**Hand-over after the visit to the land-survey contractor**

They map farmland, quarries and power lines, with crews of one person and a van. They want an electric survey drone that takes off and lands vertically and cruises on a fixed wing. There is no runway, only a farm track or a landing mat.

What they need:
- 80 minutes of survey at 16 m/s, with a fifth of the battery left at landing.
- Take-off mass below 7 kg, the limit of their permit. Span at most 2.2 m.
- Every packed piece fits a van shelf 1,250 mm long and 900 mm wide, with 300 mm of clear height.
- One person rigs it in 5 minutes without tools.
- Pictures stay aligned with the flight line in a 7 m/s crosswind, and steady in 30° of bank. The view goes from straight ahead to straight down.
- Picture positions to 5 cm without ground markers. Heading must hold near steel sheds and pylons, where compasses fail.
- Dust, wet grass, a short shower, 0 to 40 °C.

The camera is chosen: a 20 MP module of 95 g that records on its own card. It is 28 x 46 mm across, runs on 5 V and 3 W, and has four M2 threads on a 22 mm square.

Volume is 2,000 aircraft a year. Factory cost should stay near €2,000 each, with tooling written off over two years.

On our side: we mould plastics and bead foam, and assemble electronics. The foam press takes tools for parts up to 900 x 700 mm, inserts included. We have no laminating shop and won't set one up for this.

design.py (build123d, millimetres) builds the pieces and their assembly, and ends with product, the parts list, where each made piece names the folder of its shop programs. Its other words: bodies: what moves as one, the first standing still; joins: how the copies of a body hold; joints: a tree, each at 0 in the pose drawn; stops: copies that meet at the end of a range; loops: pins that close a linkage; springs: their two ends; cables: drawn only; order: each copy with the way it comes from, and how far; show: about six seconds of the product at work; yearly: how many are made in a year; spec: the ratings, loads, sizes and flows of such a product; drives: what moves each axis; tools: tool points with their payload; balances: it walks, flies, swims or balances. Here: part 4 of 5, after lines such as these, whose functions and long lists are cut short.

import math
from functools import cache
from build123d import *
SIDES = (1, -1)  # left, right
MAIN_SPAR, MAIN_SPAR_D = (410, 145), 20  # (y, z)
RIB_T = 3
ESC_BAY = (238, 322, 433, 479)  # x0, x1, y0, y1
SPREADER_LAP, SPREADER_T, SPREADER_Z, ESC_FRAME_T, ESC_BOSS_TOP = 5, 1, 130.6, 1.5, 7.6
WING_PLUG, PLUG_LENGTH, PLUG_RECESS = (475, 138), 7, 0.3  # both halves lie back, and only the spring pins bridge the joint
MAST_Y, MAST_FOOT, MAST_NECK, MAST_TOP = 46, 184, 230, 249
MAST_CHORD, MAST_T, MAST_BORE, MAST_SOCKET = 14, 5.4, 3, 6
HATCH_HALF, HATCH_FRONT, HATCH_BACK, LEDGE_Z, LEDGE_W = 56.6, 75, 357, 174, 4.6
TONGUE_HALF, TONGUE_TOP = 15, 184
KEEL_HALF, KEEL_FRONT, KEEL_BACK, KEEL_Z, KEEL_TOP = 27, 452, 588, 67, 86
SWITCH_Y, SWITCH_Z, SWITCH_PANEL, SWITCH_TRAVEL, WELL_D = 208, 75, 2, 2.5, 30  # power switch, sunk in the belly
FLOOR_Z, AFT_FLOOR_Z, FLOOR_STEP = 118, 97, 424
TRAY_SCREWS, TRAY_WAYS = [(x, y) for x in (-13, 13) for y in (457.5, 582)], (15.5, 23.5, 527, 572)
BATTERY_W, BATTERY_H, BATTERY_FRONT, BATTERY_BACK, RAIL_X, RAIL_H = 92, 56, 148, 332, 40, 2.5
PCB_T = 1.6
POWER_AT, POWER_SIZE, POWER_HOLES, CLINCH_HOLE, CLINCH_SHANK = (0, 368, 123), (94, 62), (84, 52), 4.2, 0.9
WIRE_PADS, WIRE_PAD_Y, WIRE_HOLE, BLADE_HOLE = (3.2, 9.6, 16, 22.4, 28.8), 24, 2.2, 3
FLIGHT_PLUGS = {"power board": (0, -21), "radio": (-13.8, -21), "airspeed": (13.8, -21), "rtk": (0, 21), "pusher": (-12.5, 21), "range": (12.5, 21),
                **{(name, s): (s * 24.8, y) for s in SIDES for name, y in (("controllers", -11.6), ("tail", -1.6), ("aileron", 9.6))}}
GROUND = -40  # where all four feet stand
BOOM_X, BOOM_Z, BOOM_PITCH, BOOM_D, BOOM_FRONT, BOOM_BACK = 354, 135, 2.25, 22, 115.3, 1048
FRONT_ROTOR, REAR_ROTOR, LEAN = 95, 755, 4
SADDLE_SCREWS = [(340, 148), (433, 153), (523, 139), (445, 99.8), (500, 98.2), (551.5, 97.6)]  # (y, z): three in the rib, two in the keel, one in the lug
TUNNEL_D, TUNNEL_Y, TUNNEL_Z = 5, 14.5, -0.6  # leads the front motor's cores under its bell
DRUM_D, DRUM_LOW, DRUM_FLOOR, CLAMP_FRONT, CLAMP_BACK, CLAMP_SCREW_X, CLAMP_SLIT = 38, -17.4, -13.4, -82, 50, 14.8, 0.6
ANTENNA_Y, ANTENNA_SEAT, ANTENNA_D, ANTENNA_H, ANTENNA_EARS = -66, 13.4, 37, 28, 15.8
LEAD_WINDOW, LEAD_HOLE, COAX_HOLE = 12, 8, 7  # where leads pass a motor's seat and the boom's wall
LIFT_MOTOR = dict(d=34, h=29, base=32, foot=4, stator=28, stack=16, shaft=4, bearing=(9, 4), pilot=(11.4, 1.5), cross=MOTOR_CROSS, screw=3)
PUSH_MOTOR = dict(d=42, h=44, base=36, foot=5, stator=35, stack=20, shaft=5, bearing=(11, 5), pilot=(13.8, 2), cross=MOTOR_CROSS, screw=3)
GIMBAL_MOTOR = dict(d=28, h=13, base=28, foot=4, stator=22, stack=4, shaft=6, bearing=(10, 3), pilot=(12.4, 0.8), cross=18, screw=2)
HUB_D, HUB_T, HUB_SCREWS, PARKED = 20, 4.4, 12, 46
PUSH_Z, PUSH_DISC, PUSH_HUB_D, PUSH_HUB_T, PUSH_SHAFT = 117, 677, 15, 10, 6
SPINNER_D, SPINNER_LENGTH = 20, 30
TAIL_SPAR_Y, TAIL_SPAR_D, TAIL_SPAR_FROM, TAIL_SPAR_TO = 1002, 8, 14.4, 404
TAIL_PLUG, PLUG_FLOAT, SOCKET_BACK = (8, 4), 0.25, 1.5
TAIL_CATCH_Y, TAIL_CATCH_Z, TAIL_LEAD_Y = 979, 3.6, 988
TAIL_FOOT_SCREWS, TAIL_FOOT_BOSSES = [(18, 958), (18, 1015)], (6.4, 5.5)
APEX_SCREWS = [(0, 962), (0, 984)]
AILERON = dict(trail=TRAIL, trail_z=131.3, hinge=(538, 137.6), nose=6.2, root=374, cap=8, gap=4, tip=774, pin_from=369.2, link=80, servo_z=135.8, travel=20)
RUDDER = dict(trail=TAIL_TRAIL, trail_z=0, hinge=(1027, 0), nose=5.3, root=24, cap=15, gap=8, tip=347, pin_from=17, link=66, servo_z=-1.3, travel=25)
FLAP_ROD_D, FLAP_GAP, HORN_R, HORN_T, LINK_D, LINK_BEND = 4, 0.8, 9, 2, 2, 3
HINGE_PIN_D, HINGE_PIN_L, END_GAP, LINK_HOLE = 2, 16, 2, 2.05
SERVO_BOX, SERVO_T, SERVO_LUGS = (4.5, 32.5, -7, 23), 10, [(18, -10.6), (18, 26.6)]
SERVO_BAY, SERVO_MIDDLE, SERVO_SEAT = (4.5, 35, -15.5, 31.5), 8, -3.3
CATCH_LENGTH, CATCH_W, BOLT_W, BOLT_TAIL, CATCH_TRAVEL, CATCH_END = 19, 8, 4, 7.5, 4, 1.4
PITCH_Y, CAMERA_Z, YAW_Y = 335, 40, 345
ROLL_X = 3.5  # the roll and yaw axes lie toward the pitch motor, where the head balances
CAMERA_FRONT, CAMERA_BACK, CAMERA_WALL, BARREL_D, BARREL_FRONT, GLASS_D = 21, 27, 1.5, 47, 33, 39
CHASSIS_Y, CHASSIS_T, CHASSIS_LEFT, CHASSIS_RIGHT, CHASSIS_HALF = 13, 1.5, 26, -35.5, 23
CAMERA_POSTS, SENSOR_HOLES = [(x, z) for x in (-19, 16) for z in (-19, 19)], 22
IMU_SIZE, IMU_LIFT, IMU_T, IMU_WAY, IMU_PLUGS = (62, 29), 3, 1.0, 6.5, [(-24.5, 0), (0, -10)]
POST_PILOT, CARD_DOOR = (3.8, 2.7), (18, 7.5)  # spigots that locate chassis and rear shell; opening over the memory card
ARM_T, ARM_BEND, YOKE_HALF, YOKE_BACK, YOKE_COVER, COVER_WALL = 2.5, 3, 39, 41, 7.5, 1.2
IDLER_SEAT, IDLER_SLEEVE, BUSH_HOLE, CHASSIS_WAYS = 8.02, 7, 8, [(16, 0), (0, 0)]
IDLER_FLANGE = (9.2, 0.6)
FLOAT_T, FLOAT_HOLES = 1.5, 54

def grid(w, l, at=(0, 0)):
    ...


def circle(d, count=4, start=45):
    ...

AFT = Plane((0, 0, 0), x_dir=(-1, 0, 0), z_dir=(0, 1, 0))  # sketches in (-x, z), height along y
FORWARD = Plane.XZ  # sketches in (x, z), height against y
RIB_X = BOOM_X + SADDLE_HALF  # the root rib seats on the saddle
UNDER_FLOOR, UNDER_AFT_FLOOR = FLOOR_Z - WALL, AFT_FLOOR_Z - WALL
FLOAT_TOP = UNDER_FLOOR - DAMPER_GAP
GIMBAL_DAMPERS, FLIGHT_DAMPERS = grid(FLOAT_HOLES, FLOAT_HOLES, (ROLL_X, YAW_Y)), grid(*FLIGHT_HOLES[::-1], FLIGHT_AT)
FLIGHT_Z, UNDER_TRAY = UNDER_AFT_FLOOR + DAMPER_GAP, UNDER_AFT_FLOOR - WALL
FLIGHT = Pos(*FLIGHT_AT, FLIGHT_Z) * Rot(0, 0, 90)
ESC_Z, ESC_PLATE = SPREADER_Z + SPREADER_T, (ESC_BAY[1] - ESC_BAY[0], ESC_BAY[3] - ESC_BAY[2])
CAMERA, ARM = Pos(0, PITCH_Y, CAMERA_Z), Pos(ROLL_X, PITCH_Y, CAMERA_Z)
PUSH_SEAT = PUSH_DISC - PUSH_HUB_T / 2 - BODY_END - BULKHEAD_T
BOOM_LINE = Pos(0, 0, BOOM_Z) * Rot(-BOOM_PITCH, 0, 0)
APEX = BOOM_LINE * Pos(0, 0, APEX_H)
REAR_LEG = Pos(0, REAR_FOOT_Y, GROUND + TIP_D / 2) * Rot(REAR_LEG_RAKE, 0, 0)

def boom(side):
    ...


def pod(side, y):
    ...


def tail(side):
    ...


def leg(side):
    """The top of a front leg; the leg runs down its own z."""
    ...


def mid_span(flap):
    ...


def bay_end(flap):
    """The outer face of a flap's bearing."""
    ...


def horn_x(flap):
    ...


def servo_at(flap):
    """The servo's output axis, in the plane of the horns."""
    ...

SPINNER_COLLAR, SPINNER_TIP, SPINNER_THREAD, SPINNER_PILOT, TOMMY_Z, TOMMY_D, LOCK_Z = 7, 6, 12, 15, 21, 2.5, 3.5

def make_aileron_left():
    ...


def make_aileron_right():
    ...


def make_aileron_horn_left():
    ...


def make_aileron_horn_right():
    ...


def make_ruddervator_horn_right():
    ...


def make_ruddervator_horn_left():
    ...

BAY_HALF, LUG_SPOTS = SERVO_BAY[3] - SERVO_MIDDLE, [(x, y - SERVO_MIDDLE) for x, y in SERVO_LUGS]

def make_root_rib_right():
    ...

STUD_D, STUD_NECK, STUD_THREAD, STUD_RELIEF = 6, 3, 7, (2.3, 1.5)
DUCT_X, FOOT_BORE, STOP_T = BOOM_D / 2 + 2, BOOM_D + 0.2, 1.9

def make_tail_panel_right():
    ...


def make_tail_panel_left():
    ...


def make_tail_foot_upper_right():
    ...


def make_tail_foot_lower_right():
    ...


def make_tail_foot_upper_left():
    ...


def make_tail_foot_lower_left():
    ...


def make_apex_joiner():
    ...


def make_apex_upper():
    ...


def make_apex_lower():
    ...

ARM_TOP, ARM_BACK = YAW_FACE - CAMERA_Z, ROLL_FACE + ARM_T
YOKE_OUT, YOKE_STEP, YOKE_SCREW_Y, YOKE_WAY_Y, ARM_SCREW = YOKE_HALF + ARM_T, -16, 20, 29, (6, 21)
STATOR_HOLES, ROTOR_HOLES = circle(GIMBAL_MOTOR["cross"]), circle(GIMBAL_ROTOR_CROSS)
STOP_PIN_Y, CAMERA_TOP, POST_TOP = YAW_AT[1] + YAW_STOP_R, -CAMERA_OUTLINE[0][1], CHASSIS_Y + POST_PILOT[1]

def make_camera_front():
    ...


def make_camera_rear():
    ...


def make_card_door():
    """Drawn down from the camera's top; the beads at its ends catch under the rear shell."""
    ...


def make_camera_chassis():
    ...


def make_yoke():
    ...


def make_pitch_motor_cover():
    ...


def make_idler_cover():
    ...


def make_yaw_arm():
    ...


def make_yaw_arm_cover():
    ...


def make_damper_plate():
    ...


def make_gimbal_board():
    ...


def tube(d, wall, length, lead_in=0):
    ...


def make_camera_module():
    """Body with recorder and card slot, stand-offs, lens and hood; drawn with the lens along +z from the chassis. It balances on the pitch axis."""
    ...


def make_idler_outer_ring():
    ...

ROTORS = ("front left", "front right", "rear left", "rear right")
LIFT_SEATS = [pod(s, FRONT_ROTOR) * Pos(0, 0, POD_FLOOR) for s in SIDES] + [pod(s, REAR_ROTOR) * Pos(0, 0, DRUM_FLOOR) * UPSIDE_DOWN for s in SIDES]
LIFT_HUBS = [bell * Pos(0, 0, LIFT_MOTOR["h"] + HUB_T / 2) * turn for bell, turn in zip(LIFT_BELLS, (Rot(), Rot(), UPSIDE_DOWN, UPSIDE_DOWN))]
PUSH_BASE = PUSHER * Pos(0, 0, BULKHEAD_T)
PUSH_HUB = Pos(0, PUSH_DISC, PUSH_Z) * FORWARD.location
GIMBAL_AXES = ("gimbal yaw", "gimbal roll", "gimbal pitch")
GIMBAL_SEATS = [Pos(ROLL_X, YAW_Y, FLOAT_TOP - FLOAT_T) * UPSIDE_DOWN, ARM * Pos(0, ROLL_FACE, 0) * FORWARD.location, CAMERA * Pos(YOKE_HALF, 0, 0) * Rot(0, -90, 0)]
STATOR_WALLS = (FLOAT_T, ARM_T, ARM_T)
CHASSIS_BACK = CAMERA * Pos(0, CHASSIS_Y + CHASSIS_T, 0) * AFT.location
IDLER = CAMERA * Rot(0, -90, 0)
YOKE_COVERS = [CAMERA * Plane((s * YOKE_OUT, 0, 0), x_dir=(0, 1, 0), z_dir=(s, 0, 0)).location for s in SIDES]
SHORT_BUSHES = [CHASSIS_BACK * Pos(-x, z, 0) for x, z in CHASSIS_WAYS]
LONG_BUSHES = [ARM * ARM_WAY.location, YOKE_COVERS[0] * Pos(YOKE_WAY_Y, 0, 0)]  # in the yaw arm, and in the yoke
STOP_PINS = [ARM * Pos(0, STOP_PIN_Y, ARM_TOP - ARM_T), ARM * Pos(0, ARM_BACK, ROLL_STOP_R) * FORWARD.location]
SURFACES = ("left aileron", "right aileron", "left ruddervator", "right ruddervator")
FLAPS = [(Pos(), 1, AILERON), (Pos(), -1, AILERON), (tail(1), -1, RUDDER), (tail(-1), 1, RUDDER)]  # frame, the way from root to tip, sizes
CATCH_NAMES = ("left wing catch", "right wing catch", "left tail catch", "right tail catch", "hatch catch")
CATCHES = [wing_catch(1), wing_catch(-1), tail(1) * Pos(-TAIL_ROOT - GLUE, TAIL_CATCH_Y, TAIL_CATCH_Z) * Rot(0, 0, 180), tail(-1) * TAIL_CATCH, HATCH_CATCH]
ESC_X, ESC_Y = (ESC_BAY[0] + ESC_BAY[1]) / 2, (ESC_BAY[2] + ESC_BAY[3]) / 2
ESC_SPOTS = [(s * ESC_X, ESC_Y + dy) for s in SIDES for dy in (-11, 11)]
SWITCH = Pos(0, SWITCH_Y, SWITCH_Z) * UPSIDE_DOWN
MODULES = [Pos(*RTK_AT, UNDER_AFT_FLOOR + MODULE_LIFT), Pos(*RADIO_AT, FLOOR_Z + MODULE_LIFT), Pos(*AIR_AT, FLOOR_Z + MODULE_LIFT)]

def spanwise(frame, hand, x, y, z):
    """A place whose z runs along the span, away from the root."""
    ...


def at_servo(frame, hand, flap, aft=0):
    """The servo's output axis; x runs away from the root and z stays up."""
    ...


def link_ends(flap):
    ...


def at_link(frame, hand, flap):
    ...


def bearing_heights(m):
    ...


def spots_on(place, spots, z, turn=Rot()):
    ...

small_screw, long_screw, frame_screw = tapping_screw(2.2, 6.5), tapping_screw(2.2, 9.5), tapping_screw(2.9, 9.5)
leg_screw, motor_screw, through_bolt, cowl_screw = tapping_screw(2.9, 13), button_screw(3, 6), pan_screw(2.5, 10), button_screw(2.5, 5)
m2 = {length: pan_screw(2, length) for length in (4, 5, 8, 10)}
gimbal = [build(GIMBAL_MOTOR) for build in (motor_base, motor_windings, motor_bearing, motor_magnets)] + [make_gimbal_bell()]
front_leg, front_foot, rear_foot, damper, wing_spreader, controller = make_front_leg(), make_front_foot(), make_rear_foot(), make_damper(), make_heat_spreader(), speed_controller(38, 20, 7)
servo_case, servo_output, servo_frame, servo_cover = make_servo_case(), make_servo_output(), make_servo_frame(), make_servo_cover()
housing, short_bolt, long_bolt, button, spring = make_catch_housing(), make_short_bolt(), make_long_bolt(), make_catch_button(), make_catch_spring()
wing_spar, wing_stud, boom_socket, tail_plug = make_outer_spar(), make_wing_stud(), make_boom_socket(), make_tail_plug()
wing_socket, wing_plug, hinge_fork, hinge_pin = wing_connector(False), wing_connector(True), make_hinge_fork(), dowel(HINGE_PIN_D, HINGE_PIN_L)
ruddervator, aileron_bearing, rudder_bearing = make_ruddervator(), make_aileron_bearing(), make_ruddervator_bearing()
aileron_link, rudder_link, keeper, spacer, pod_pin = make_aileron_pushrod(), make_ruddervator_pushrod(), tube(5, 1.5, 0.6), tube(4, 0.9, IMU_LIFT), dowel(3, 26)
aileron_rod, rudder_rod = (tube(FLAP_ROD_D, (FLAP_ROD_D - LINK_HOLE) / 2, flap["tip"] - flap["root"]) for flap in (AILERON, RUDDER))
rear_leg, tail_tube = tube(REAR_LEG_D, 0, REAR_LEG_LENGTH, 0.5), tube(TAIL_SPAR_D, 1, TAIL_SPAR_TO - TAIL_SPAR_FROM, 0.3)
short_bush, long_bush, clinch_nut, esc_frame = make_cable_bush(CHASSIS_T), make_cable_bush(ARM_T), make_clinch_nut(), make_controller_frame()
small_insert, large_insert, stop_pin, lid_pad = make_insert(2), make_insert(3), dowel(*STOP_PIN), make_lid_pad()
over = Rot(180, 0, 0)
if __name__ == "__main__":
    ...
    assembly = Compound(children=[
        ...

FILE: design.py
        Pos() * make_root_rib_right(),  # Root rib right-1
        *[Pos(0, MAIN_SPAR[0], 0) * Rot(0, 0, 90 - 90 * s) * Pos(0, -MAIN_SPAR[0], 0) * wing_spar for s in SIDES],  # Outer spar
        *[spanwise(Pos(), s, RIB_X + PLUG_RECESS, *WING_PLUG) * Rot(0, 0, 90) * wing_plug for s in SIDES],  # Wing plug
        Pos() * make_aileron_left(),  # Aileron left-1
        Pos() * make_aileron_right(),  # Aileron right-1
        Pos() * make_aileron_horn_left(),  # Aileron horn left-1
        Pos() * make_aileron_horn_right(),  # Aileron horn right-1
        *[spanwise(Pos(), s, AILERON["root"], *AILERON["hinge"]) * aileron_rod for s in SIDES],  # Aileron rod
        *[Pos(s * (bay_end(AILERON) - RIB_T / 2) - RIB_T / 2, 0, 0) * aileron_bearing for s in SIDES],  # Aileron bearing
        tail(1) * make_tail_panel_left(),  # Tail panel left-1
        tail(-1) * make_tail_panel_right(),  # Tail panel right-1
        *[spanwise(tail(s), -s, TAIL_SPAR_FROM, TAIL_SPAR_Y, 0) * tail_tube for s in SIDES],  # Tail spar
        tail(1) * make_tail_foot_upper_left(),  # Tail foot upper left-1
        tail(1) * make_tail_foot_lower_left(),  # Tail foot lower left-1
        tail(-1) * make_tail_foot_upper_right(),  # Tail foot upper right-1
        tail(-1) * make_tail_foot_lower_right(),  # Tail foot lower right-1
        *[tail(s) * Pos(-s * x, y, -1.9) * over * small_screw for s in SIDES for x, y in TAIL_FOOT_SCREWS],  # Foot screw
        *[tail(s) * Pos(0, BOOM_BACK, 0) * AFT.location * tail_plug for s in SIDES],  # Tail plug
        APEX * make_apex_joiner(),  # Apex joiner-1
        APEX * make_apex_upper(),  # Apex upper-1
        APEX * make_apex_lower(),  # Apex lower-1
        *[place * small_screw for place in spots_on(APEX, APEX_SCREWS, -2.5, over)],  # Apex screw
        *[tail(s) * Rot(0, 90 + 90 * s, 0) * ruddervator for s in SIDES],  # Ruddervator
        tail(1) * make_ruddervator_horn_left(),  # Ruddervator horn left-1
        tail(-1) * make_ruddervator_horn_right(),  # Ruddervator horn right-1
        *[spanwise(tail(s), -s, RUDDER["root"], *RUDDER["hinge"]) * rudder_rod for s in SIDES],  # Ruddervator rod
        *[tail(s) * Pos(-s * (bay_end(RUDDER) - RIB_T / 2) - RIB_T / 2, 0, 0) * rudder_bearing for s in SIDES],  # Ruddervator bearing
        *[frame * Pos(hand * mid_span(flap), *flap["hinge"]) * hinge_fork for frame, hand, flap in FLAPS],  # Hinge fork
        *[spanwise(frame, hand, x, *flap["hinge"]) * hinge_pin for frame, hand, flap in FLAPS for x in (flap["pin_from"], bay_end(flap) - HINGE_PIN_L)],  # Hinge pin
        *[at_servo(*drive) * Rot(90 - 90 * drive[1], 0, 0) * servo_case for drive in FLAPS],  # Servo case
        *[at_servo(*drive) * servo_output for drive in FLAPS],  # Servo output
        *[at_servo(*drive, SERVO_MIDDLE) * servo_frame for drive in FLAPS],  # Servo frame
        *[at_servo(*drive, SERVO_MIDDLE) * servo_cover for drive in FLAPS],  # Servo cover
        *[place * small_insert for drive in FLAPS for place in spots_on(at_servo(*drive, SERVO_MIDDLE), LUG_SPOTS, 1, over)],  # Servo insert
        *[place * m2[8] for drive in FLAPS for place in spots_on(at_servo(*drive, SERVO_MIDDLE), LUG_SPOTS, SERVO_SEAT, over)],  # Servo screw
        *[at_link(*drive) * aileron_link for drive in FLAPS[:2]],  # Aileron pushrod
        *[at_link(*drive) * rudder_link for drive in FLAPS[2:]],  # Ruddervator pushrod
        *[spanwise(frame, hand, horn_x(flap) + HORN_T + 0.1, y, z) * keeper for frame, hand, flap in FLAPS for y, z in link_ends(flap)],  # Keeper
        *[place * housing for place in CATCHES],  # Catch housing
        *[place * short_bolt for place in (CATCHES[0], CATCHES[1] * over, CATCHES[4])],  # Short bolt
        *[place * long_bolt for place in (CATCHES[2] * over, CATCHES[3])],  # Long bolt
        *[CATCHES[k] * button for k in (0, 1, 4)],  # Grey button
        *[CATCHES[k] * button for k in (2, 3)],  # Red button
        *[spanwise(place, 1, BOLT_TAIL, 0, 0) * spring for place in CATCHES],  # Catch spring
        *[place * damper for place in spots_on(Pos(), GIMBAL_DAMPERS, UNDER_FLOOR, over)],  # Gimbal damper
        Pos(ROLL_X, YAW_Y, FLOAT_TOP - FLOAT_T) * make_damper_plate(),  # Damper plate-1
        *[seat * gimbal[0] for seat in GIMBAL_SEATS],  # Gimbal motor base
        *[seat * gimbal[1] for seat in GIMBAL_SEATS],  # Gimbal motor windings
        *[seat * Pos(0, 0, z) * gimbal[2] for seat in GIMBAL_SEATS for z in bearing_heights(GIMBAL_MOTOR)],  # Gimbal motor bearing
        *[seat * gimbal[3] for seat in GIMBAL_SEATS],  # Gimbal motor magnets
        *[seat * gimbal[4] for seat in GIMBAL_SEATS],  # Gimbal motor bell
        *[place * m2[5] for seat, wall in zip(GIMBAL_SEATS, STATOR_WALLS) for place in spots_on(seat, STATOR_HOLES, -wall, over)],  # Stator screw
        *[place * m2[5] for seat in GIMBAL_SEATS[:2] for place in spots_on(seat, ROTOR_HOLES, GIMBAL_MOTOR["h"] + ARM_T)],  # Rotor screw
        *[place * m2[4] for place in spots_on(GIMBAL_SEATS[2], ROTOR_HOLES, GIMBAL_MOTOR["h"] + CHASSIS_T)],  # Chassis screw
        *[place * short_bush for place in SHORT_BUSHES],  # Short bush
        *[place * long_bush for place in LONG_BUSHES],  # Long bush
        ARM * make_yaw_arm(),  # Yaw arm-1
        *[place * stop_pin for place in STOP_PINS],  # Stop pin
        ARM * make_yaw_arm_cover(),  # Yaw arm cover-1
        CAMERA * make_yoke(),  # Yoke-1
        YOKE_COVERS[0] * make_pitch_motor_cover(),  # Pitch motor cover-1
        YOKE_COVERS[1] * make_idler_cover(),  # Idler cover-1
        *[place * m2[4] for place in [ARM * Pos(ARM_SCREW[0], ARM_BACK + 1.5, ARM_SCREW[1]) * AFT.location, *(at * Pos(YOKE_SCREW_Y, 0, 1.5) for at in YOKE_COVERS)]],  # Cover screw
        IDLER * Pos(0, 0, YOKE_HALF + IDLER_FLANGE[1]) * make_idler_outer_ring(),  # Idler outer ring-1
        IDLER * Pos(0, 0, YOKE_HALF + IDLER_FLANGE[1]) * tube(6.1, 0.55, ARM_T),  # Idler inner ring-1
        IDLER * Pos(0, 0, -CHASSIS_RIGHT - CHASSIS_T) * over * clinch_nut,  # Idler nut-1
        IDLER * Pos(0, 0, -CHASSIS_RIGHT) * tube(4.98, 1.14, IDLER_SLEEVE),  # Idler sleeve-1
        IDLER * Pos(0, 0, IDLER_SLEEVE - CHASSIS_RIGHT) * through_bolt,  # Idler screw-1
        CAMERA * make_camera_chassis(),  # Camera chassis-1
        CAMERA * Pos(0, CHASSIS_Y, 0) * FORWARD.location * make_camera_module(),  # Camera module-1
        *[place * spacer for place in spots_on(CHASSIS_BACK, grid(SENSOR_HOLES, SENSOR_HOLES), 0)],  # Board spacer
        CHASSIS_BACK * Pos(0, 0, IMU_LIFT) * make_gimbal_board(),  # Gimbal board-1
        *[place * m2[10] for place in spots_on(CHASSIS_BACK, grid(SENSOR_HOLES, SENSOR_HOLES), IMU_LIFT + IMU_T)],  # Sensor screw
        CAMERA * make_camera_front(),  # Camera front-1
        CAMERA * make_camera_rear(),  # Camera rear-1
        CAMERA * Pos(0, 0, CAMERA_TOP) * make_card_door(),  # Card door-1
        CAMERA * FORWARD.location * Pos(0, 0, BARREL_FRONT - 1.2) * tube(GLASS_D, 0, 1.1),  # Lens glass-1
        *[place * long_screw for place in spots_on(CHASSIS_BACK, [(-x, z) for x, z in CAMERA_POSTS], POST_PILOT[1] + 1.6 - CHASSIS_T)],  # Camera screw
    ])
    assembly.children = [piece.move(Pos(0, 0, -GROUND)) for piece in assembly.children]


# ---------------------------------------------------------------- product
def n(name, *numbers):
    return [f"{name}-{k}" for k in numbers or (1,)]


def run(name, count, group=0):
    """The copies of the group-th set of count."""
    return n(name, *range(group * count + 1, (group + 1) * count + 1))


def point(place, x=0, y=0, z=0):
    return [round(v, 4) for v in (place * Pos(x, y, z)).position]


def heading(place, x=0, y=0, z=0):
    return [round(v, 6) for v in ((place * Pos(x, y, z)).position - place.position).normalized()]


def made(material, finish, *names, **more):
    return {name: {"folder": name.lower().replace(" ", "_"), "material": material, "finish": finish, **more} for name in names}


def bought(what, material, finish, grams, **more):
    return {"bought": what, "material": material, "finish": finish, "grams": grams, **more}


def tapped(d, spots, z0, z1, male=False):
    return [{"male": male, "d": d, "pitch": {2: 0.4, 2.5: 0.45, 3: 0.5, 6: 1, 16: 1}[d], "from": [x, y, z0], "to": [x, y, z1]} for x, y in spots]


def carbon(what, grams):
    return bought(f"carbon fibre tube {what}", "carbon fibre", "black plastic", grams)


def motor_pieces(name, what, m, grams, bell_threads):
    return {f"{name} motor base": bought(what, "aluminium 7075", "black anodised", grams[0], threads=tapped(m["screw"], circle(m["cross"]), 0, m["foot"])),
            f"{name} motor windings": bought(what, "copper on silicon steel", "copper", grams[1]),
            f"{name} motor bearing": bought(what, "bearing steel", "steel", grams[2]),
            f"{name} motor magnets": bought(what, "neodymium", "nickel", grams[3]),
            f"{name} motor bell": bought(what, "aluminium and steel", "black anodised", grams[4], threads=bell_threads)}


def motor_fixed(name, k):
    return n(f"{name} motor base", k + 1) + n(f"{name} motor windings", k + 1) + run(f"{name} motor bearing", 2, k)


def motor_turning(name, k):
    return n(f"{name} motor bell", k + 1) + n(f"{name} motor magnets", k + 1)


def motor(name, k):
    return motor_fixed(name, k) + motor_turning(name, k)


def screws(size, *names):
    return {name: {"bought": size, "finish": "blackened steel", "material": "stainless steel A2"} for name in names}


FOAM, TRIM, BLACK = "#a2a3a5 plastic", "#6f7173 plastic", "#232426 plastic"
SERVO = "digital wing servo 30 x 10 x 28, metal gears, potentiometer, 6 V, 0.45 N m and 1.2 A at stall"
PUSH_DRIVE = "brushless outrunner motor 3520, 400 KV, 22 V 30 A, with absolute magnetic encoder"
POWER_SWITCH = "panel push button 16 mm, latching, flush, 3 A, lit 6 V"
HANDS = ("left", "right")

pieces = {
    **made("foam", FOAM, "Lower shell", "Upper shell", "Hatch lid", "Wing left", "Wing right", "Aileron left", "Aileron right", "Tail panel left", "Tail panel right", "Ruddervator"),
    **made("PA6-GF30", BLACK, "Inner frame", "Chin plate", "Front leg", "Pusher cowl", "Pusher propeller", "Front pod", "Rear pod lower", "Rear pod upper", "Lift propeller CW",
           "Lift propeller CCW", "Aileron bearing", "Servo frame", "Tray", "Controller frame", *(f"Tail foot {half} {hand}" for half in ("upper", "lower") for hand in HANDS)),
    **made("PA6-GF30", TRIM, "Hatch frame", "Ruddervator horn left", "Ruddervator horn right"),
    **made("PA6-GF30", "#47494b plastic", *(f"Saddle {half} {hand}" for half in ("inner", "outer") for hand in HANDS)),
    **made("PA6-GF30", FOAM, "Root rib left", "Root rib right", "Aileron horn left", "Aileron horn right", "Ruddervator bearing", "Apex upper", "Apex lower", "Catch housing", "Lid striker", "Hinge fork"),
    **made("ASA", FOAM, "Belly cover", "Servo cover"),
    **made("ASA", BLACK, "Nose ring", "Mast head", "Yaw arm cover", "Pitch motor cover", "Idler cover"),
    **made("ASA", "#3a3b3d plastic", "Camera front", "Camera rear"),
    **made("acetal (POM)", BLACK, "Short bolt", "Long bolt"),
    **made("acetal (POM)", "#8c8d8f plastic", "Grey button", folder="catch_button"),
    **made("acetal (POM)", "#d8342c plastic", "Red button", folder="catch_button"),
    **made("rubber EPDM", "black rubber", "Front foot", "Rear foot", "Card door"),
    **made("aluminium 5052-H32", "black anodised", "Bulkhead", "Yaw arm", "Yoke", "Camera chassis", "Damper plate"),
    **made("aluminium 5052-H32", "aluminium", "Heat spreader", "Belly spreader"),
    **made("aluminium 6061-T6", "aluminium", "Apex joiner"),
    **made("aluminium 6063-T6", "black anodised", "Mast"),
    **made("aluminium 6061-T6", "black anodised", "Spinner", threads=tapped(PUSH_SHAFT, [(0, 0)], 0, SPINNER_THREAD)
           + [{"male": False, "d": 3, "pitch": 0.5, "from": [SPINNER_D / 2, 0, LOCK_Z], "to": [PUSH_SHAFT / 2, 0, LOCK_Z]}]),
    **made("stainless steel 303", "stainless steel", "Wing stud", threads=tapped(3, [(0, 0)], -STUD_RELIEF[1], -STUD_THREAD, True)),
    **made("stainless spring steel 301", "stainless steel", "Aileron pushrod", "Ruddervator pushrod", "Catch spring"),
    **made("FR4", "green plastic", "Power board", "Flight board", "Gimbal board"),
    "Main spar": carbon("20 x 18, mandrel bore H9", 68), "Rear spar": carbon("12 x 10, mandrel bore H9", 39), "Outer spar": carbon("17.9 x 15.9, ground h8, stepped to 14 x 12", 42),
    "Boom left": carbon("22 x 20, cut and drilled", 94), "Boom right": carbon("22 x 20, cut and drilled", 94), "Tail spar": carbon("8 x 6", 14),
    "Aileron rod": carbon("4 x 2, ends drilled 2.05", 6), "Ruddervator rod": carbon("4 x 2, ends drilled 2.05", 5),
    "Rear leg": bought("glass fibre rod 6", "glass fibre", "black plastic", 8.5),
    **motor_pieces("Lift", "brushless outrunner motor 2816, 550 KV, 22 V 36 A", LIFT_MOTOR, (10, 60, 1, 18, 24), tapped(3, circle(HUB_SCREWS, 2, 0), LIFT_MOTOR["h"], LIFT_MOTOR["h"] - 4)),
    **motor_pieces("Pusher", PUSH_DRIVE, PUSH_MOTOR, (18, 104, 2, 30, 54),
                   tapped(PUSH_SHAFT, [(0, 0)], PUSH_SEAT + PUSH_HUB_T - 1, PUSH_SEAT + PUSH_HUB_T + 10, True)),
    "Pusher motor encoder": bought(PUSH_DRIVE, "PC and FR4", "black plastic", 3),
    **motor_pieces("Gimbal", "brushless gimbal motor 2204, magnetic encoder and CAN driver, 12 V 1 A, with socket and a plugged lead through its hollow shaft", GIMBAL_MOTOR, (8, 8, 1, 4, 9),
                   tapped(2, ROTOR_HOLES, GIMBAL_MOTOR["h"], GIMBAL_MOTOR["h"] - 3)),
    "Servo case": bought(SERVO, "aluminium", "black anodised", 19), "Servo output": bought(SERVO, "aluminium", "black anodised", 1.5),
    "Battery": bought("lithium-ion battery pack 6S in a hard case, 22 V 16 Ah, with handle, fuse, protection board with remote power switch input, thermistor and floating blade plug", "cells in a PC case", "dark grey plastic", 1900),
    "Battery socket": bought("blade battery connector with screw ears and two signal pins, 100 A, 180 A for 10 s", "nylon and brass", "yellow plastic", 10),
    "Strap anchor": bought("polyester webbing 20 x 190 with a sewn loop at each end", "fabric", "black fabric", 3),
    "Battery strap": bought("hook-and-loop cinch strap 20 x 300 with buckle", "fabric", "black fabric", 6),
    "Power switch body": bought(POWER_SWITCH, "stainless steel 304", "stainless steel", 13.7, threads=tapped(16, [(0, 0)], 0, -15, True)),
    "Power switch button": bought(POWER_SWITCH, "stainless steel 304", "stainless steel", 2.3),
    "Power switch nut": bought(POWER_SWITCH, "nickel brass", "nickel", 2.4, threads=tapped(16, [(0, 0)], -SWITCH_PANEL, -SWITCH_PANEL - 3)),
    "Lid pad": bought("self-adhesive EPDM sponge pad 20 x 9, 15 high when free", "foam", "black rubber", 0.3),
    "Pusher controller": bought("field-oriented brushless speed controller 6S 40 A with heat sink, encoder input and propeller position hold", "FR4 and aluminium", "black plastic", 22),
    "Speed controller": bought("brushless speed controller 6S 40 A with heat sink", "FR4 and aluminium", "black plastic", 16),
    "RTK receiver": bought("dual-antenna RTK GNSS receiver module, 5 V 1 W", "FR4", "nickel", 15),
    "Data radio": bought("data radio module with chip antenna, 5 V 2 W", "FR4", "nickel", 12),

    "Airspeed sensor": bought("differential pressure airspeed sensor module with compass, 5 V", "FR4", "black plastic", 7),
    "Range sensor": bought("infrared range sensor module, 5 V", "PC", "black plastic", 5),
    "GNSS antenna": bought("helix GNSS antenna 37 x 28", "PC", "#303133 plastic", 18, threads=tapped(2.5, [(s * ANTENNA_EARS, 0) for s in SIDES], 0, 5)),
    "Camera module": bought("20 MP camera module with lens, mechanical shutter, recorder and microSD slot, 5 V 3 W", "aluminium and glass", "black anodised", 95, threads=tapped(2, grid(SENSOR_HOLES, SENSOR_HOLES), 0, 6)),
    "Lens glass": bought("coated glass window 39 x 1.1", "glass", "clear", 3),
    **{name: bought("silicone damper ball 9.6 x 9", "silicone", "black rubber", 0.7) for name in ("Board damper", "Gimbal damper")},
    "Wing socket": bought("three-pole contact socket, 3 A", "nylon", "black plastic", 1), "Wing plug": bought("three-pole spring-pin plug, 3 A, 1.5 travel", "nylon", "black plastic", 1),
    "Boom socket": bought("three-pole shrouded blind-mate socket, 3 A, in a keyed 20 mm tube insert", "nylon and brass", "black plastic", 3),
    "Tail plug": bought("three-pole floating blind-mate plug, 3 A", "nylon and brass", "black plastic", 1),
    "Keeper": bought("push-on retaining clip 2", "stainless steel", "stainless steel", 0.1),
    "Short bush": bought("nylon cable bush 8 x 6.6 x 1.5", "nylon", "black plastic", 0.1), "Long bush": bought("nylon cable bush 8 x 6.6 x 2.5", "nylon", "black plastic", 0.1),
    "Bulkhead insert": {"bought": "INSERT M3x4"}, "Servo insert": {"bought": "INSERT M2x4"}, "Board nut": {"bought": "CLINCH M2.5"}, "Idler nut": {"bought": "CLINCH M2.5"},
    "Board spacer": bought("surface-mount spacer 4 x 2.2 x 3", "tinned brass", "tin", 0.2),
    "Idler sleeve": bought("ground spacer sleeve 5 x 2.7 x 7", "stainless steel", "stainless steel", 0.7),  # the bearing floats on it, and takes up the yoke's tolerance
    **{f"Idler {ring} ring": bought("flanged ball bearing MF85ZZ 5 x 8 x 2.5", "bearing steel", "steel", 0.2) for ring in ("outer", "inner")},
    "Pod pin": {"bought": "ISO2338 3x26", "finish": "blackened steel"}, "Hinge pin": {"bought": "ISO2338 2x16"}, "Stop pin": {"bought": "ISO2338 3x18"},
    **screws("TAPPING 2.2x6.5", "Board screw", "Module screw", "Foot screw", "Apex screw", "Tray screw", "Spreader screw", "Belly spreader screw"),
    **screws("TAPPING 2.2x9.5", "Saddle screw", "Pod screw", "Camera screw", "Chin screw", "Socket screw"),
    **screws("TAPPING 2.9x9.5", "Belly screw"), **screws("TAPPING 2.9x13", "Leg screw"),
    **screws("ISO7380 M3x6", "Motor screw", "Pusher screw", "Bulkhead bolt"), **screws("ISO7380 M2.5x5", "Cowl screw"), **screws("ISO7045 M2.5x10", "Board bolt", "Idler screw"), **screws("ISO7045 M2x8", "Servo screw"),
    **screws("ISO4026 M3x6", "Spinner screw"), **screws("ISO4762 M3x8", "Propeller screw"), **screws("ISO7045 M2.5x20", "Antenna screw"), **screws("ISO10511 M3", "Stud nut"),
    **screws("ISO7045 M2x5", "Stator screw", "Rotor screw"), **screws("ISO7045 M2x4", "Chassis screw", "Cover screw"), **screws("ISO7045 M2x10", "Sensor screw"),
}

PROPELLERS = ["Lift propeller CW-1", "Lift propeller CCW-1", "Lift propeller CCW-2", "Lift propeller CW-2"]
FLAP_FOAMS = ["Aileron left-1", "Aileron right-1", "Ruddervator-1", "Ruddervator-2"]
FLAP_HORNS = [f"{name} horn {hand}-1" for name in ("Aileron", "Ruddervator") for hand in HANDS]
FLAP_RODS = n("Aileron rod", 1, 2) + n("Ruddervator rod", 1, 2)
FLAP_BEARINGS = n("Aileron bearing", 1, 2) + n("Ruddervator bearing", 1, 2)
PUSHRODS = n("Aileron pushrod", 1, 2) + n("Ruddervator pushrod", 1, 2)
PANELS = [f"{name} {hand}-1" for name in ("Wing", "Tail panel") for hand in HANDS]
BOLTS = ["Short bolt-1", "Short bolt-2", "Long bolt-1", "Long bolt-2", "Short bolt-3"]
BUTTONS = ["Grey button-1", "Grey button-2", "Red button-1", "Red button-2", "Grey button-3"]
UP, DOWN, AHEAD, ASTERN = [0, 0, 1], [0, 0, -1], [0, -1, 0], [0, 1, 0]

bodies = {"airframe": ["Lower shell-1"]}
joints, drives, loops, stops, springs, joins = [], [], [], [], [], []


def hinge(name, on, copies, at, axis, travel=None):
    bodies[name] = copies
    joints.append({"name": name, "type": "hinge", "on": on, "moves": name, "at": at, "axis": axis, **({"range": travel} if travel else {})})


def drive(joint, fixed, moving, rated, peak, speed):
    drives.append({"joint": joint, "by": [fixed, moving], "rated": rated, "peak": peak, "speed": speed, "brake": False})


def join(how, first, *others):
    joins.extend([first, other, how] for other in others)


for k, (name, hub) in enumerate(zip(ROTORS, LIFT_HUBS)):
    hinge(f"{name} rotor", "airframe", motor_turning("Lift", k) + [PROPELLERS[k]] + run("Propeller screw", 2, k), point(hub), heading(hub, z=1))
    drive(f"{name} rotor", f"Lift motor base-{k + 1}", f"Lift motor bell-{k + 1}", 0.36, 0.58, 51000)
hinge("pusher", "airframe", motor_turning("Pusher", 0) + ["Pusher propeller-1", "Spinner-1", "Spinner screw-1"], point(PUSH_HUB), AHEAD)
drive("pusher", "Pusher motor base-1", "Pusher motor bell-1", 0.4, 0.7, 48000)

hinge("gimbal yaw", "airframe", motor_turning("Gimbal", 0) + motor_fixed("Gimbal", 1) + ["Yaw arm-1", "Yaw arm cover-1", "Cover screw-1", "Long bush-1"] + run("Stop pin", 2) + run("Rotor screw", 4) + run("Stator screw", 4, 1),
      point(GIMBAL_SEATS[0]), UP, [-30, 30])
hinge("gimbal roll", "gimbal yaw", motor_turning("Gimbal", 1) + motor_fixed("Gimbal", 2) + ["Yoke-1", "Pitch motor cover-1", "Idler cover-1", "Idler outer ring-1", "Long bush-2"] + n("Cover screw", 2, 3)
      + run("Rotor screw", 4, 1) + run("Stator screw", 4, 2), point(ARM), ASTERN, [-40, 40])
hinge("gimbal pitch", "gimbal roll", motor_turning("Gimbal", 2) + ["Camera chassis-1", "Camera module-1", "Gimbal board-1", "Camera front-1", "Camera rear-1", "Lens glass-1", "Idler screw-1", "Idler sleeve-1", "Idler inner ring-1", "Idler nut-1"]
      + ["Card door-1"] + run("Short bush", 2) + [copy for name in ("Chassis screw", "Board spacer", "Sensor screw", "Camera screw") for copy in run(name, 4)], point(CAMERA), [1, 0, 0], [-30, 120])
for k, name in enumerate(GIMBAL_AXES):
    drive(name, f"Gimbal motor base-{k + 1}", f"Gimbal motor bell-{k + 1}", 0.02, 0.035, 100)

for k, (name, (frame, hand, flap)) in enumerate(zip(SURFACES, FLAPS)):
    axis, x, travel = heading(frame, x=1), hand * horn_x(flap), [-flap["travel"], flap["travel"]]
    front, back = link_ends(flap)
    hinge(f"{name} servo", "airframe", n("Servo output", k + 1), point(at_servo(frame, hand, flap)), axis, travel)
    hinge(f"{name} pushrod", f"{name} servo", [PUSHRODS[k]] + run("Keeper", 2, k), point(frame, x, *front), axis)
    hinge(name, "airframe", [FLAP_FOAMS[k], FLAP_HORNS[k], FLAP_RODS[k]], point(frame, x, *flap["hinge"]), axis, travel)
    loops.append({"between": [f"{name} pushrod", name], "at": point(frame, x, *back), "axis": axis})
    drive(f"{name} servo", f"Servo case-{k + 1}", f"Servo output-{k + 1}", 0.15, 0.45, 500)
    join("overmould", FLAP_FOAMS[k], FLAP_RODS[k])
    join("glue", FLAP_HORNS[k], FLAP_FOAMS[k], FLAP_RODS[k])
    join("glue", PANELS[k], FLAP_BEARINGS[k], f"Hinge fork-{k + 1}", f"Servo frame-{k + 1}", f"Catch housing-{k + 1}")
    join("glue", FLAP_BEARINGS[k], f"Hinge pin-{2 * k + 2}")
    join("press", f"Servo frame-{k + 1}", *run("Servo insert", 2, k))  # knurled, and set with heat
    join("clamp", PUSHRODS[k], *run("Keeper", 2, k))

for k, (name, place) in enumerate(zip(CATCH_NAMES, CATCHES)):
    bodies[name] = [BOLTS[k], BUTTONS[k]]
    joints.append({"name": name, "type": "slide", "on": "airframe", "moves": name, "at": point(place), "axis": heading(place, x=1), "range": [0, CATCH_TRAVEL]})
    stops += [{"joint": name, "at": at, "between": [BUTTONS[k], f"Catch housing-{k + 1}"]} for at in (0, CATCH_TRAVEL)]
    springs.append({"copy": f"Catch spring-{k + 1}", "from": [name, point(place, BOLT_TAIL)], "to": ["airframe", point(place, CATCH_LENGTH - CATCH_END)]})
    join("snap", BUTTONS[k], BOLTS[k])

bodies["power switch"] = ["Power switch button-1"]
joints.append({"name": "power switch", "type": "slide", "on": "airframe", "moves": "power switch", "at": point(SWITCH, z=2), "axis": UP, "range": [0, SWITCH_TRAVEL],
               "holds_by": ["Power switch button-1", "Power switch body-1"]})

# The foam is bonded with an adhesive for polypropylene, carbon and nylon with epoxy, and the rubber feet with primer and cyanoacrylate.
join("glue", "Lower shell-1", "Upper shell-1", "Inner frame-1", "Nose ring-1", *run("Controller frame", 2))
join("glue", "Upper shell-1", "Main spar-1", "Rear spar-1", "Hatch frame-1", "Mast-1", "Catch housing-5")
join("glue", "Inner frame-1", "Main spar-1", "Rear spar-1")
join("glue", "Mast-1", "Mast head-1")
join("glue", "Hatch lid-1", "Lid striker-1", *run("Lid pad", 2))
join("glue", "Belly cover-1", "Range sensor-1")
join("glue", "Belly spreader-1", "Pusher controller-1")  # heat-conducting tape
join("glue", "Camera front-1", "Lens glass-1")
join("glue", "Yoke-1", "Idler outer ring-1")  # retaining compound
join("press", "Camera chassis-1", "Idler nut-1")
join("press", "Power board-1", *run("Board nut", 2))
join("press", "Inner frame-1", *run("Bulkhead insert", 4))  # knurled, and set with heat
join("press", "Yaw arm-1", *run("Stop pin", 2))
for plate, *bushes in (("Yaw arm-1", "Long bush-1"), ("Yoke-1", "Long bush-2"), ("Camera chassis-1", *run("Short bush", 2))):
    join("glue", plate, *bushes)
join("snap", "Camera rear-1", "Card door-1")
join("solder", "Gimbal board-1", *run("Board spacer", 4))
join("glue", "Apex joiner-1", *run("Tail spar", 2), "Apex upper-1", "Apex lower-1")
join("solder", "Power board-1", "Battery socket-1")
join("tie", "Strap anchor-1", "Inner frame-1")
join("tie", "Battery strap-1", "Battery-1", "Strap anchor-1")  # led through both loops, drawn tight and closed by hook and loop
for dampers, *plates in (("Board damper", "Flight board-1", "Tray-1"), ("Gimbal damper", "Damper plate-1", "Inner frame-1")):
    for plate in plates:
        join("snap", plate, *run(dampers, 4))
for k, hand in enumerate(HANDS, 1):
    join("glue", f"Heat spreader-{k}", *run("Speed controller", 2, k - 1))  # heat-conducting tape
    join("glue", f"Front leg-{k}", f"Front foot-{k}")
    join("glue", f"Rear leg-{k}", f"Rear foot-{k}", f"Saddle inner {hand}-1")
    join("glue", f"Saddle inner {hand}-1", "Main spar-1", "Rear spar-1")
    join("glue", f"Saddle outer {hand}-1", f"Wing socket-{k}")
    join("glue", f"Boom {hand}-1", f"Front pod-{k}", f"Boom socket-{k}")
    join("clamp", f"Boom {hand}-1", f"Saddle inner {hand}-1", f"Saddle outer {hand}-1")
    join("glue", f"Pod pin-{k}", f"Front pod-{k}", f"Boom {hand}-1")
    join("clamp", f"Boom {hand}-1", f"Rear pod lower-{k}", f"Rear pod upper-{k}")
    join("overmould", f"Wing {hand}-1", f"Outer spar-{k}")
    join("glue", f"Root rib {hand}-1", f"Wing {hand}-1", f"Outer spar-{k}", f"Hinge pin-{2 * k - 1}", f"Wing plug-{k}")
    join("overmould", f"Tail panel {hand}-1", f"Tail spar-{k}")
    for member in (f"Tail spar-{k}", f"Tail panel {hand}-1"):
        join("glue", member, f"Tail foot upper {hand}-1", f"Tail foot lower {hand}-1", "Apex upper-1", "Apex lower-1")
    join("glue", f"Tail foot upper {hand}-1", f"Tail foot lower {hand}-1", f"Hinge pin-{2 * k + 3}")


# ---------------------------------------------------------------- order of assembly
def put(copies, way=None, travel=40, **more):
    return {"put": [copies] if isinstance(copies, str) else copies, **({"from": way, "travel": travel} if way else {}), **more}


def group(name, *steps):
    return {"group": name, "steps": list(steps)}


def catch_steps(k):
    """The catches of wings and hatch are bonded in with the wing or lid in its place, so that each is set to its stud or striker."""
    out, up = heading(CATCHES[k], x=-1), heading(CATCHES[k], z=1)
    return [group(CATCH_NAMES[k], put(f"Catch housing-{k + 1}"), put(f"Catch spring-{k + 1}", out, 25), put(BOLTS[k], out, 20), put(BUTTONS[k], up, 15)), put(f"@{CATCH_NAMES[k]}", up)]


def flap_steps(k):
    """A wing or tail panel gets its flap and servo."""
    frame, hand, _ = FLAPS[k]
    rootward, tipward, aft, below = heading(frame, x=-hand), heading(frame, x=hand), heading(frame, y=1), heading(frame, z=-1)
    return [put(f"Hinge fork-{k + 1}", aft, 70),
            group(f"{SURFACES[k]} bearing", put(FLAP_BEARINGS[k]), put(f"Hinge pin-{2 * k + 2}", tipward, 20)),
            group(SURFACES[k], put(FLAP_RODS[k]), put(FLAP_FOAMS[k], tipward, 420), put(FLAP_HORNS[k], rootward, 40), put(f"@{SURFACES[k]} bearing", tipward, 20)), put(f"@{SURFACES[k]}", aft, 70),
            put(f"Servo frame-{k + 1}", below), put(run("Servo insert", 2, k), below), put(n("Servo case", k + 1) + n("Servo output", k + 1), below), put(f"Servo cover-{k + 1}", below), put(run("Servo screw", 2, k), below)]


def link_steps(k):
    frame, hand, _ = FLAPS[k]
    rootward, tipward, below = heading(frame, x=-hand), heading(frame, x=hand), heading(frame, z=-1)
    return [put(PUSHRODS[k], path=[[6 * v for v in rootward], [30 * v for v in below]]), put(run("Keeper", 2, k), path=[[2.3 * v for v in tipward], [20 * v for v in below]])]


def lift_steps(k):
    seat = LIFT_SEATS[k]
    return [put(motor("Lift", k), heading(seat, z=1), 50), put(run("Motor screw", 4, k), heading(seat, z=-1), 30)]


def side_steps(k):
    side, hand, out = SIDES[k], HANDS[k], [SIDES[k], 0, 0]
    front, rear = pod(side, FRONT_ROTOR), pod(side, REAR_ROTOR)
    return [group(f"{hand} front drive", put(f"Front pod-{k + 1}"), *lift_steps(k)),
            group(f"{hand} rear drive", put(f"Rear pod lower-{k + 1}"), *lift_steps(k + 2)),
            group(f"{hand} boom", put(f"Boom {hand}-1"), put(f"@{hand} front drive", heading(front, y=-1), 60), put(f"Pod pin-{k + 1}", heading(front, z=1)),
                  put(f"@{hand} rear drive", heading(rear, z=-1)), put(f"Rear pod upper-{k + 1}", heading(rear, z=1)), put(run("Pod screw", 2, k), heading(rear, z=1)),
                  put(f"GNSS antenna-{k + 1}", heading(rear, z=1)), put(run("Antenna screw", 2, k), heading(rear, z=-1)), put(f"Boom socket-{k + 1}", heading(rear, y=1))),
            group(f"{hand} rear leg", put(f"Rear leg-{k + 1}"), put(f"Rear foot-{k + 1}", heading(REAR_LEG, z=-1))),
            group(f"{hand} outer saddle", put(f"Saddle outer {hand}-1"), put(f"Stud nut-{k + 1}", [-side, 0, 0]), put(f"Wing stud-{k + 1}", out), put(f"Wing socket-{k + 1}", out)),
            put(f"Saddle inner {hand}-1", out, 60), put(f"@{hand} boom", out, 60), put(f"@{hand} rear leg", heading(REAR_LEG, z=-1)), put(f"@{hand} outer saddle", out, 60), put(run("Saddle screw", len(SADDLE_SCREWS), k), out),
            group(f"{hand} wing", put(f"Outer spar-{k + 1}"), put(f"Wing {hand}-1", out, 410), *flap_steps(k), *link_steps(k),
                  put(f"Root rib {hand}-1", [-side, 0, 0], 190), put([f"Wing plug-{k + 1}", f"Hinge pin-{2 * k + 1}"], [-side, 0, 0])),
            put(f"@{hand} wing", out, 190), *catch_steps(k)]


def tail_steps(k):
    hand, frame = HANDS[k], tail(SIDES[k])
    return group(f"{hand} tail", put(f"Tail spar-{k + 1}"), put(f"Tail panel {hand}-1", heading(frame, x=-SIDES[k]), 410), *flap_steps(k + 2), *catch_steps(k + 2),
                 put(f"Hinge pin-{2 * k + 5}", heading(frame, x=SIDES[k])), put(f"Tail foot upper {hand}-1", heading(frame, x=SIDES[k])),
                 put(f"Tail plug-{k + 1}", heading(frame, z=-1)), put(f"Tail foot lower {hand}-1", heading(frame, z=-1)), put(run("Foot screw", 2, k), heading(frame, z=-1)), *link_steps(k + 2))


aircraft = [
    put("Lower shell-1"),
    group("core", put("Inner frame-1"), put(run("Bulkhead insert", 4), ASTERN), put(run("Gimbal damper", 4), DOWN),
          group("power", put("Power board-1"), put(run("Board nut", 2), UP), put("Battery socket-1", UP)), put("@power", UP, 60), put(run("Board screw", 2) + run("Socket screw", 2), UP, 60), put(run("Board bolt", 2), DOWN),
          put(["Power switch body-1", "Power switch button-1"], DOWN, 50), put("Power switch nut-1", UP, 70), put("Strap anchor-1", in_place="threaded"),
          put(["Data radio-1", "Airspeed sensor-1"], UP, 70), put(n("Module screw", 3, 4, 5, 6), UP, 70), put(["Main spar-1", "Rear spar-1"], [1, 0, 0], 450)),
    put("@core", UP, 130),
    put(run("Controller frame", 2), DOWN),
    put("Nose ring-1", AHEAD, 60), put("Chin plate-1", DOWN, 60), put(run("Chin screw", 4), UP, 70),
    *[step for k, side in enumerate(SIDES) for step in (put(f"Front leg-{k + 1}", heading(leg(side), z=-1), 60), put(run("Leg screw", 2, k), heading(leg(side), z=1), 60),
                                                        put(f"Front foot-{k + 1}", heading(leg(side), z=-1)))],
    put("Upper shell-1", UP, 110), put("Hatch frame-1", UP, 60), put("Mast-1", UP), put("Mast head-1", UP),
    *[step for k, hand in enumerate(HANDS) for step in (group(f"{hand} controllers", put(f"Heat spreader-{k + 1}"), put(run("Speed controller", 2, k), UP)),
                                                        put(f"@{hand} controllers", DOWN), put(run("Spreader screw", 4, k), DOWN))],
    group("pusher drive", put("Bulkhead-1"), put(motor("Pusher", 0) + ["Pusher motor encoder-1"], ASTERN), put(run("Pusher screw", 4), AHEAD)), put("@pusher drive", ASTERN), put(run("Bulkhead bolt", 4), ASTERN, 70),
    group("avionics", put("Tray-1"), put(run("Board damper", 4), UP), put("Flight board-1", UP), put("RTK receiver-1", UP), put(run("Module screw", 2), UP)),
    put("@avionics", DOWN, 60), put(run("Tray screw", 4), DOWN),
    group("pusher controller", put("Belly spreader-1"), put("Pusher controller-1", UP)),
    group("belly", put("Belly cover-1"), put("Range sensor-1", UP), put("@pusher controller", DOWN), put(run("Belly spreader screw", 4), DOWN)), put("@belly", DOWN), put(run("Belly screw", 2), DOWN),
    group("gimbal board", put("Gimbal board-1"), put(run("Board spacer", 4), AHEAD)),
    group("camera", put("Camera chassis-1"), put("Idler nut-1", [1, 0, 0], 10), put(run("Short bush", 2), ASTERN, 10), put(motor("Gimbal", 2), [1, 0, 0]), put(run("Chassis screw", 4), [-1, 0, 0], 20), put("Camera module-1", AHEAD),
          put("@gimbal board", ASTERN), put(run("Sensor screw", 4), ASTERN), put("Camera front-1", AHEAD, 60), put("Lens glass-1", AHEAD),
          put("Camera rear-1", ASTERN), put(run("Camera screw", 4), ASTERN)),
    group("yoke", put("Yoke-1"), put("Long bush-2", [1, 0, 0], 10), put(["Idler outer ring-1", "Idler inner ring-1"], [-1, 0, 0]), put(motor("Gimbal", 1), ASTERN), put(run("Rotor screw", 4, 1), AHEAD)),
    group("gimbal", put("Yaw arm-1"), put("Long bush-1", heading(LONG_BUSHES[0], z=1), 10), put("Stop pin-1", UP), put("Stop pin-2", ASTERN),
          put(motor("Gimbal", 0), UP), put(run("Rotor screw", 4), DOWN), put("Damper plate-1", UP), put(run("Stator screw", 4), UP),
          put("@yoke", AHEAD), put(run("Stator screw", 4, 1), ASTERN), put("Yaw arm cover-1", ASTERN), put("Cover screw-1", ASTERN),
          put("@camera", path=[[-GIMBAL_MOTOR["pilot"][1] - 0.1, 0, 0], [0, -70, 0]]), put(run("Stator screw", 4, 2), [1, 0, 0]), put("Idler sleeve-1", [-1, 0, 0]), put("Idler screw-1", [-1, 0, 0]),
          put("Pitch motor cover-1", [1, 0, 0]), put("Cover screw-2", [1, 0, 0]), put("Idler cover-1", [-1, 0, 0]), put("Cover screw-3", [-1, 0, 0])),
    put("@gimbal", DOWN, 70),
    *side_steps(0), *side_steps(1),
]

order = [
    group("aircraft", *aircraft), tail_steps(0), tail_steps(1),
    group("tail", put("Apex lower-1"), put("Apex joiner-1", heading(APEX, z=1)), put("@left tail", heading(tail(1), x=1), 60), put("@right tail", heading(tail(-1), x=-1), 60),
          put("Apex upper-1", heading(APEX, z=1)), put(run("Apex screw", 2), heading(APEX, z=-1))),
    put("@tail"),  # both booms are pushed into its sockets while the red buttons are held back
    put("@aircraft", heading(BOOM_LINE, y=-1), 180, aside={copy: [CATCH_TRAVEL * v for v in heading(CATCHES[k], x=1)] for k in (2, 3) for copy in bodies[CATCH_NAMES[k]]}),
    put("Pusher cowl-1", ASTERN, 100), put(run("Cowl screw", 4), ASTERN, 70), put("Pusher propeller-1", ASTERN), put("Spinner-1", ASTERN), put("Spinner screw-1", heading(PUSH_BASE, x=1), 12),
    *[step for k, seat in enumerate(LIFT_SEATS) for step in (put(PROPELLERS[k], heading(seat, z=1), 20), put(run("Propeller screw", 2, k), heading(seat, z=1), 20))],
    put("Card door-1", path=[[0, 0, 5], [-120, 0, 0]]),  # closed once the card is in
    put("Battery-1", UP, 100), put("Battery strap-1", UP, 70),
    group("lid", put("Hatch lid-1"), put("Lid striker-1", UP), put(run("Lid pad", 2), DOWN)),
    put("@lid", UP, 60, turn={"at": [0, HATCH_FRONT, TONGUE_TOP - GROUND], "axis": [1, 0, 0], "angle": 12}), *catch_steps(4),
]

# ---------------------------------------------------------------- cables
def cable(d, finish, *path):
    """A cable along a polyline whose corners are bent to three diameters. A corner on a moving body is (body, point)."""
    on, at = zip(*((p[0], Vector(p[1])) if isinstance(p[0], str) else ("airframe", Vector(p)) for p in path))
    ways = [(b - a).normalized() for a, b in zip(at, at[1:])]
    through = [(on[0], at[0], ways[0])]
    for body, corner, before, after in zip(on[1:], at[1:], ways, ways[1:]):
        lead = 3.05 * d * math.tan(math.radians(before.get_angle(after)) / 2)
        through += [(body, corner - before * lead, before), (body, corner + after * lead, after)] if lead > 0.3 else [(body, corner, after)]
    through.append((on[-1], at[-1], ways[-1]))
    return {"d": d, "finish": finish, "through": [[body, [round(v, 2) for v in spot], [round(v, 4) for v in way]] for body, spot, way in through]}


def cores(d, colours, *path):
    """A lead of single cores that together are d across."""
    middle, reach = cable(d, SIGNAL, *path)["through"], 1 / math.sin(math.pi / len(colours))
    core, ways = d / (1 + reach), [Vector(way).normalized() for _, _, way in middle]
    sides = [ways[0].cross(min(map(Vector, (UP, ASTERN, [1, 0, 0])), key=lambda v: abs(v.dot(ways[0])))).normalized()]
    for before, after in zip(ways, ways[1:]):
        sides.append(sides[-1] - (before + after) * (sides[-1].dot(after) / (1 + before.dot(after))))
    return [{"d": round(core, 1), "finish": colour, "through": [[body, [round(v, 2) for v in Vector(spot) + side * a + way.cross(side) * b], listed] for (body, spot, listed), way, side in zip(middle, ways, sides)]}
            for colour, (a, b) in zip(colours, circle(core * reach, len(colours), 0))]


def on_power(x, y, z=0.4):
    return POWER_AT[0] + x, POWER_AT[1] + y, POWER_AT[2] + PCB_T + z


def on_flight(plug, z=0.4):
    return point(FLIGHT, *FLIGHT_PLUGS[plug], PCB_T + z)


def from_pad(x):
    """From a wire pad of the power board, aft under the main spar."""
    return on_power(x, WIRE_PAD_Y), on_power(x, WIRE_PAD_Y + 8, 5), on_power(x, 56, 5)


def side_cables(k):
    s, front, rear, shaft = SIDES[k], pod(SIDES[k], FRONT_ROTOR), pod(SIDES[k], REAR_ROTOR), boom(SIDES[k])
    feed_x, out_x, esc_z, lane_z, (_, front_y), (_, rear_y) = s * (ESC_X - 17), s * (ESC_X + 17), ESC_Z + 4.5, 143, *ESC_SPOTS[:2]
    down_to_esc = lambda y: [(s * (ESC_BAY[0] + 2), y, lane_z - 2), (feed_x - s * 9, y, esc_z), (feed_x, y, esc_z)]
    along_wing = lambda plug, y: [on_flight((plug, s)), on_flight((plug, s), 13), (s * 30, y, 123), (s * 32, y, lane_z)]
    tail_frame, wing_servo = tail(s), at_servo(*FLAPS[k])
    return [
        *(cable(3, finish, *from_pad(s * x), (s * x, y, lane_z - 2), *down_to_esc(y)) for x, y, finish in zip(WIRE_PADS[1:], (464.5, 460, 449, 445), (BLACK_WIRE, RED_WIRE) * 2)),
        *(cable(1.6, SIGNAL, on_flight(("controllers", s)), on_flight(("controllers", s), 15), (s * 31, y, 126), (s * 32, y, lane_z - 2), *down_to_esc(y)) for y in (453, 468)),
        cable(4, BLACK_WIRE, (out_x, front_y, esc_z), (s * 310, front_y + 1, esc_z), (s * 326, front_y + 2, lane_z + 0.5), (s * BOOM_X, front_y + 2, lane_z + 0.5), point(shaft, 0, front_y + 2, -2),
              point(front, 5, 70, 0), point(front, 5, 38, TUNNEL_Z), point(front, 0, 27, TUNNEL_Z), point(front, 0, LEAD_WINDOW - 2, TUNNEL_Z)),
        cable(4, BLACK_WIRE, (out_x, rear_y - 4, esc_z), (s * 310, rear_y - 5, esc_z), (s * 326, rear_y - 10, lane_z + 0.5), (s * BOOM_X, rear_y - 10, lane_z + 0.5), point(shaft, 0, rear_y - 10, -3),
              point(rear, 0, -55, -3), point(rear, 0, -36, 3), point(rear, 0, -LEAD_WINDOW, 3), point(rear, 0, -LEAD_WINDOW, DRUM_FLOOR - 2)),
        cable(1.8, COAX, point(MODULES[0], s * 8, -6, PCB_T + 4), point(MODULES[0], s * 8, -6, 24), (s * 30, 470.4, 124), (s * 32, 470.4, lane_z), (s * (BOOM_X - 3), 470.4, lane_z), point(shaft, -s * 3, 468, 3),
              point(rear, 0, ANTENNA_Y - 20, 3), point(rear, 0, ANTENNA_Y, 3), point(rear, 0, ANTENNA_Y, ANTENNA_SEAT)),
        *cores(2, SERVO_LEAD, *along_wing("tail", 473), (s * (BOOM_X + 2.5), 473, lane_z), point(shaft, s * 2.5, 470, 2), point(shaft, s * 5.5, 520, 2), point(shaft, s * 5.5, 1000, 0), point(shaft, 0, BOOM_BACK - SOCKET_BACK - 9, 0)),
        *cores(2, SERVO_LEAD, *along_wing("aileron", 475.6), (s * 330, 475.6, lane_z + 2.5), (s * 345, 476.4, lane_z + 1), (s * 355, 476, WING_PLUG[1]), (s * (RIB_X - PLUG_RECESS - PLUG_LENGTH), 476, WING_PLUG[1])),
        *cores(2, SERVO_LEAD, (s * (RIB_X + PLUG_RECESS + PLUG_LENGTH), *WING_PLUG), (point(wing_servo, SERVO_BOX[0])[0], *WING_PLUG)),
        *cores(1.6, SERVO_LEAD, *(point(tail_frame, -s * x, y, 0) for x, y in ((TAIL_PLUG[0] / 2, BOOM_BACK + 5.5), (DUCT_X, BOOM_BACK + 5.5), (DUCT_X, TAIL_LEAD_Y), (horn_x(RUDDER) - 1, TAIL_LEAD_Y))),
               *(point(tail_frame, -s * (horn_x(RUDDER) + x), y, -1.8) for x, y in ((5, TAIL_LEAD_Y), (11, servo_at(RUDDER).Y + SERVO_BOX[3])))),
    ]


def under_battery(place, plug):
    """From a module in the nose to the flight board."""
    x, y, z = point(place, 0, 8, PCB_T + 2)
    lane, low = math.copysign(21.7, x), FLOOR_Z + 1.2
    return cores(2, PAIR, (lane, y + 3, z), (lane, y + 11, z), (lane, BATTERY_FRONT - 1.5, low), (lane, FLOOR_STEP - 4, low), (*on_flight(plug)[:2], low + 1), on_flight(plug))


def to_belly(plug, y):
    """Down through the tray's right-hand way."""
    return on_flight(plug), on_flight(plug, 11), (-TRAY_LANE, y, FLIGHT_Z + PCB_T + 11), (-TRAY_LANE, y, PUSH_ESC_Z + 5.5)


def in_gimbal(body, *points):
    return [(body, point(ARM if body == "gimbal yaw" else CAMERA, *at)) for at in points]


def to_gimbal_board(k):
    """Through the chassis and the board, and over into its plug."""
    (x, z), (plug_x, plug_z), top = CHASSIS_WAYS[k], IMU_PLUGS[k], CHASSIS_Y + CHASSIS_T + IMU_LIFT + IMU_T
    return in_gimbal("gimbal pitch", (x, top + 5.5, z), (-plug_x, top + 5.5, plug_z), (-plug_x, top + 0.4, plug_z))


def hose(bore, start, run_z, nozzle):
    (_, y), (x, end_y, z) = bore, point(MODULES[2], *nozzle, PCB_T + 7)
    return cable(MAST_BORE, "clear", (0, MAST_Y + y, start), (0, MAST_Y + y, run_z), (0, 82, run_z), (x, end_y, run_z - 15), (x, end_y, z))


BLACK_WIRE, RED_WIRE, SIGNAL, COAX = "black rubber", "red rubber", "grey rubber", "brown plastic"
SERVO_LEAD, PAIR = (BLACK_WIRE, RED_WIRE, SIGNAL), (BLACK_WIRE, RED_WIRE)  # the thin data cores run with each supply pair
PUSH_ESC_Z, TRAY_LANE, COVER_WAY = KEEL_Z + SPREADER_T + 5.5, (TRAY_WAYS[0] + TRAY_WAYS[1]) / 2, 4.8
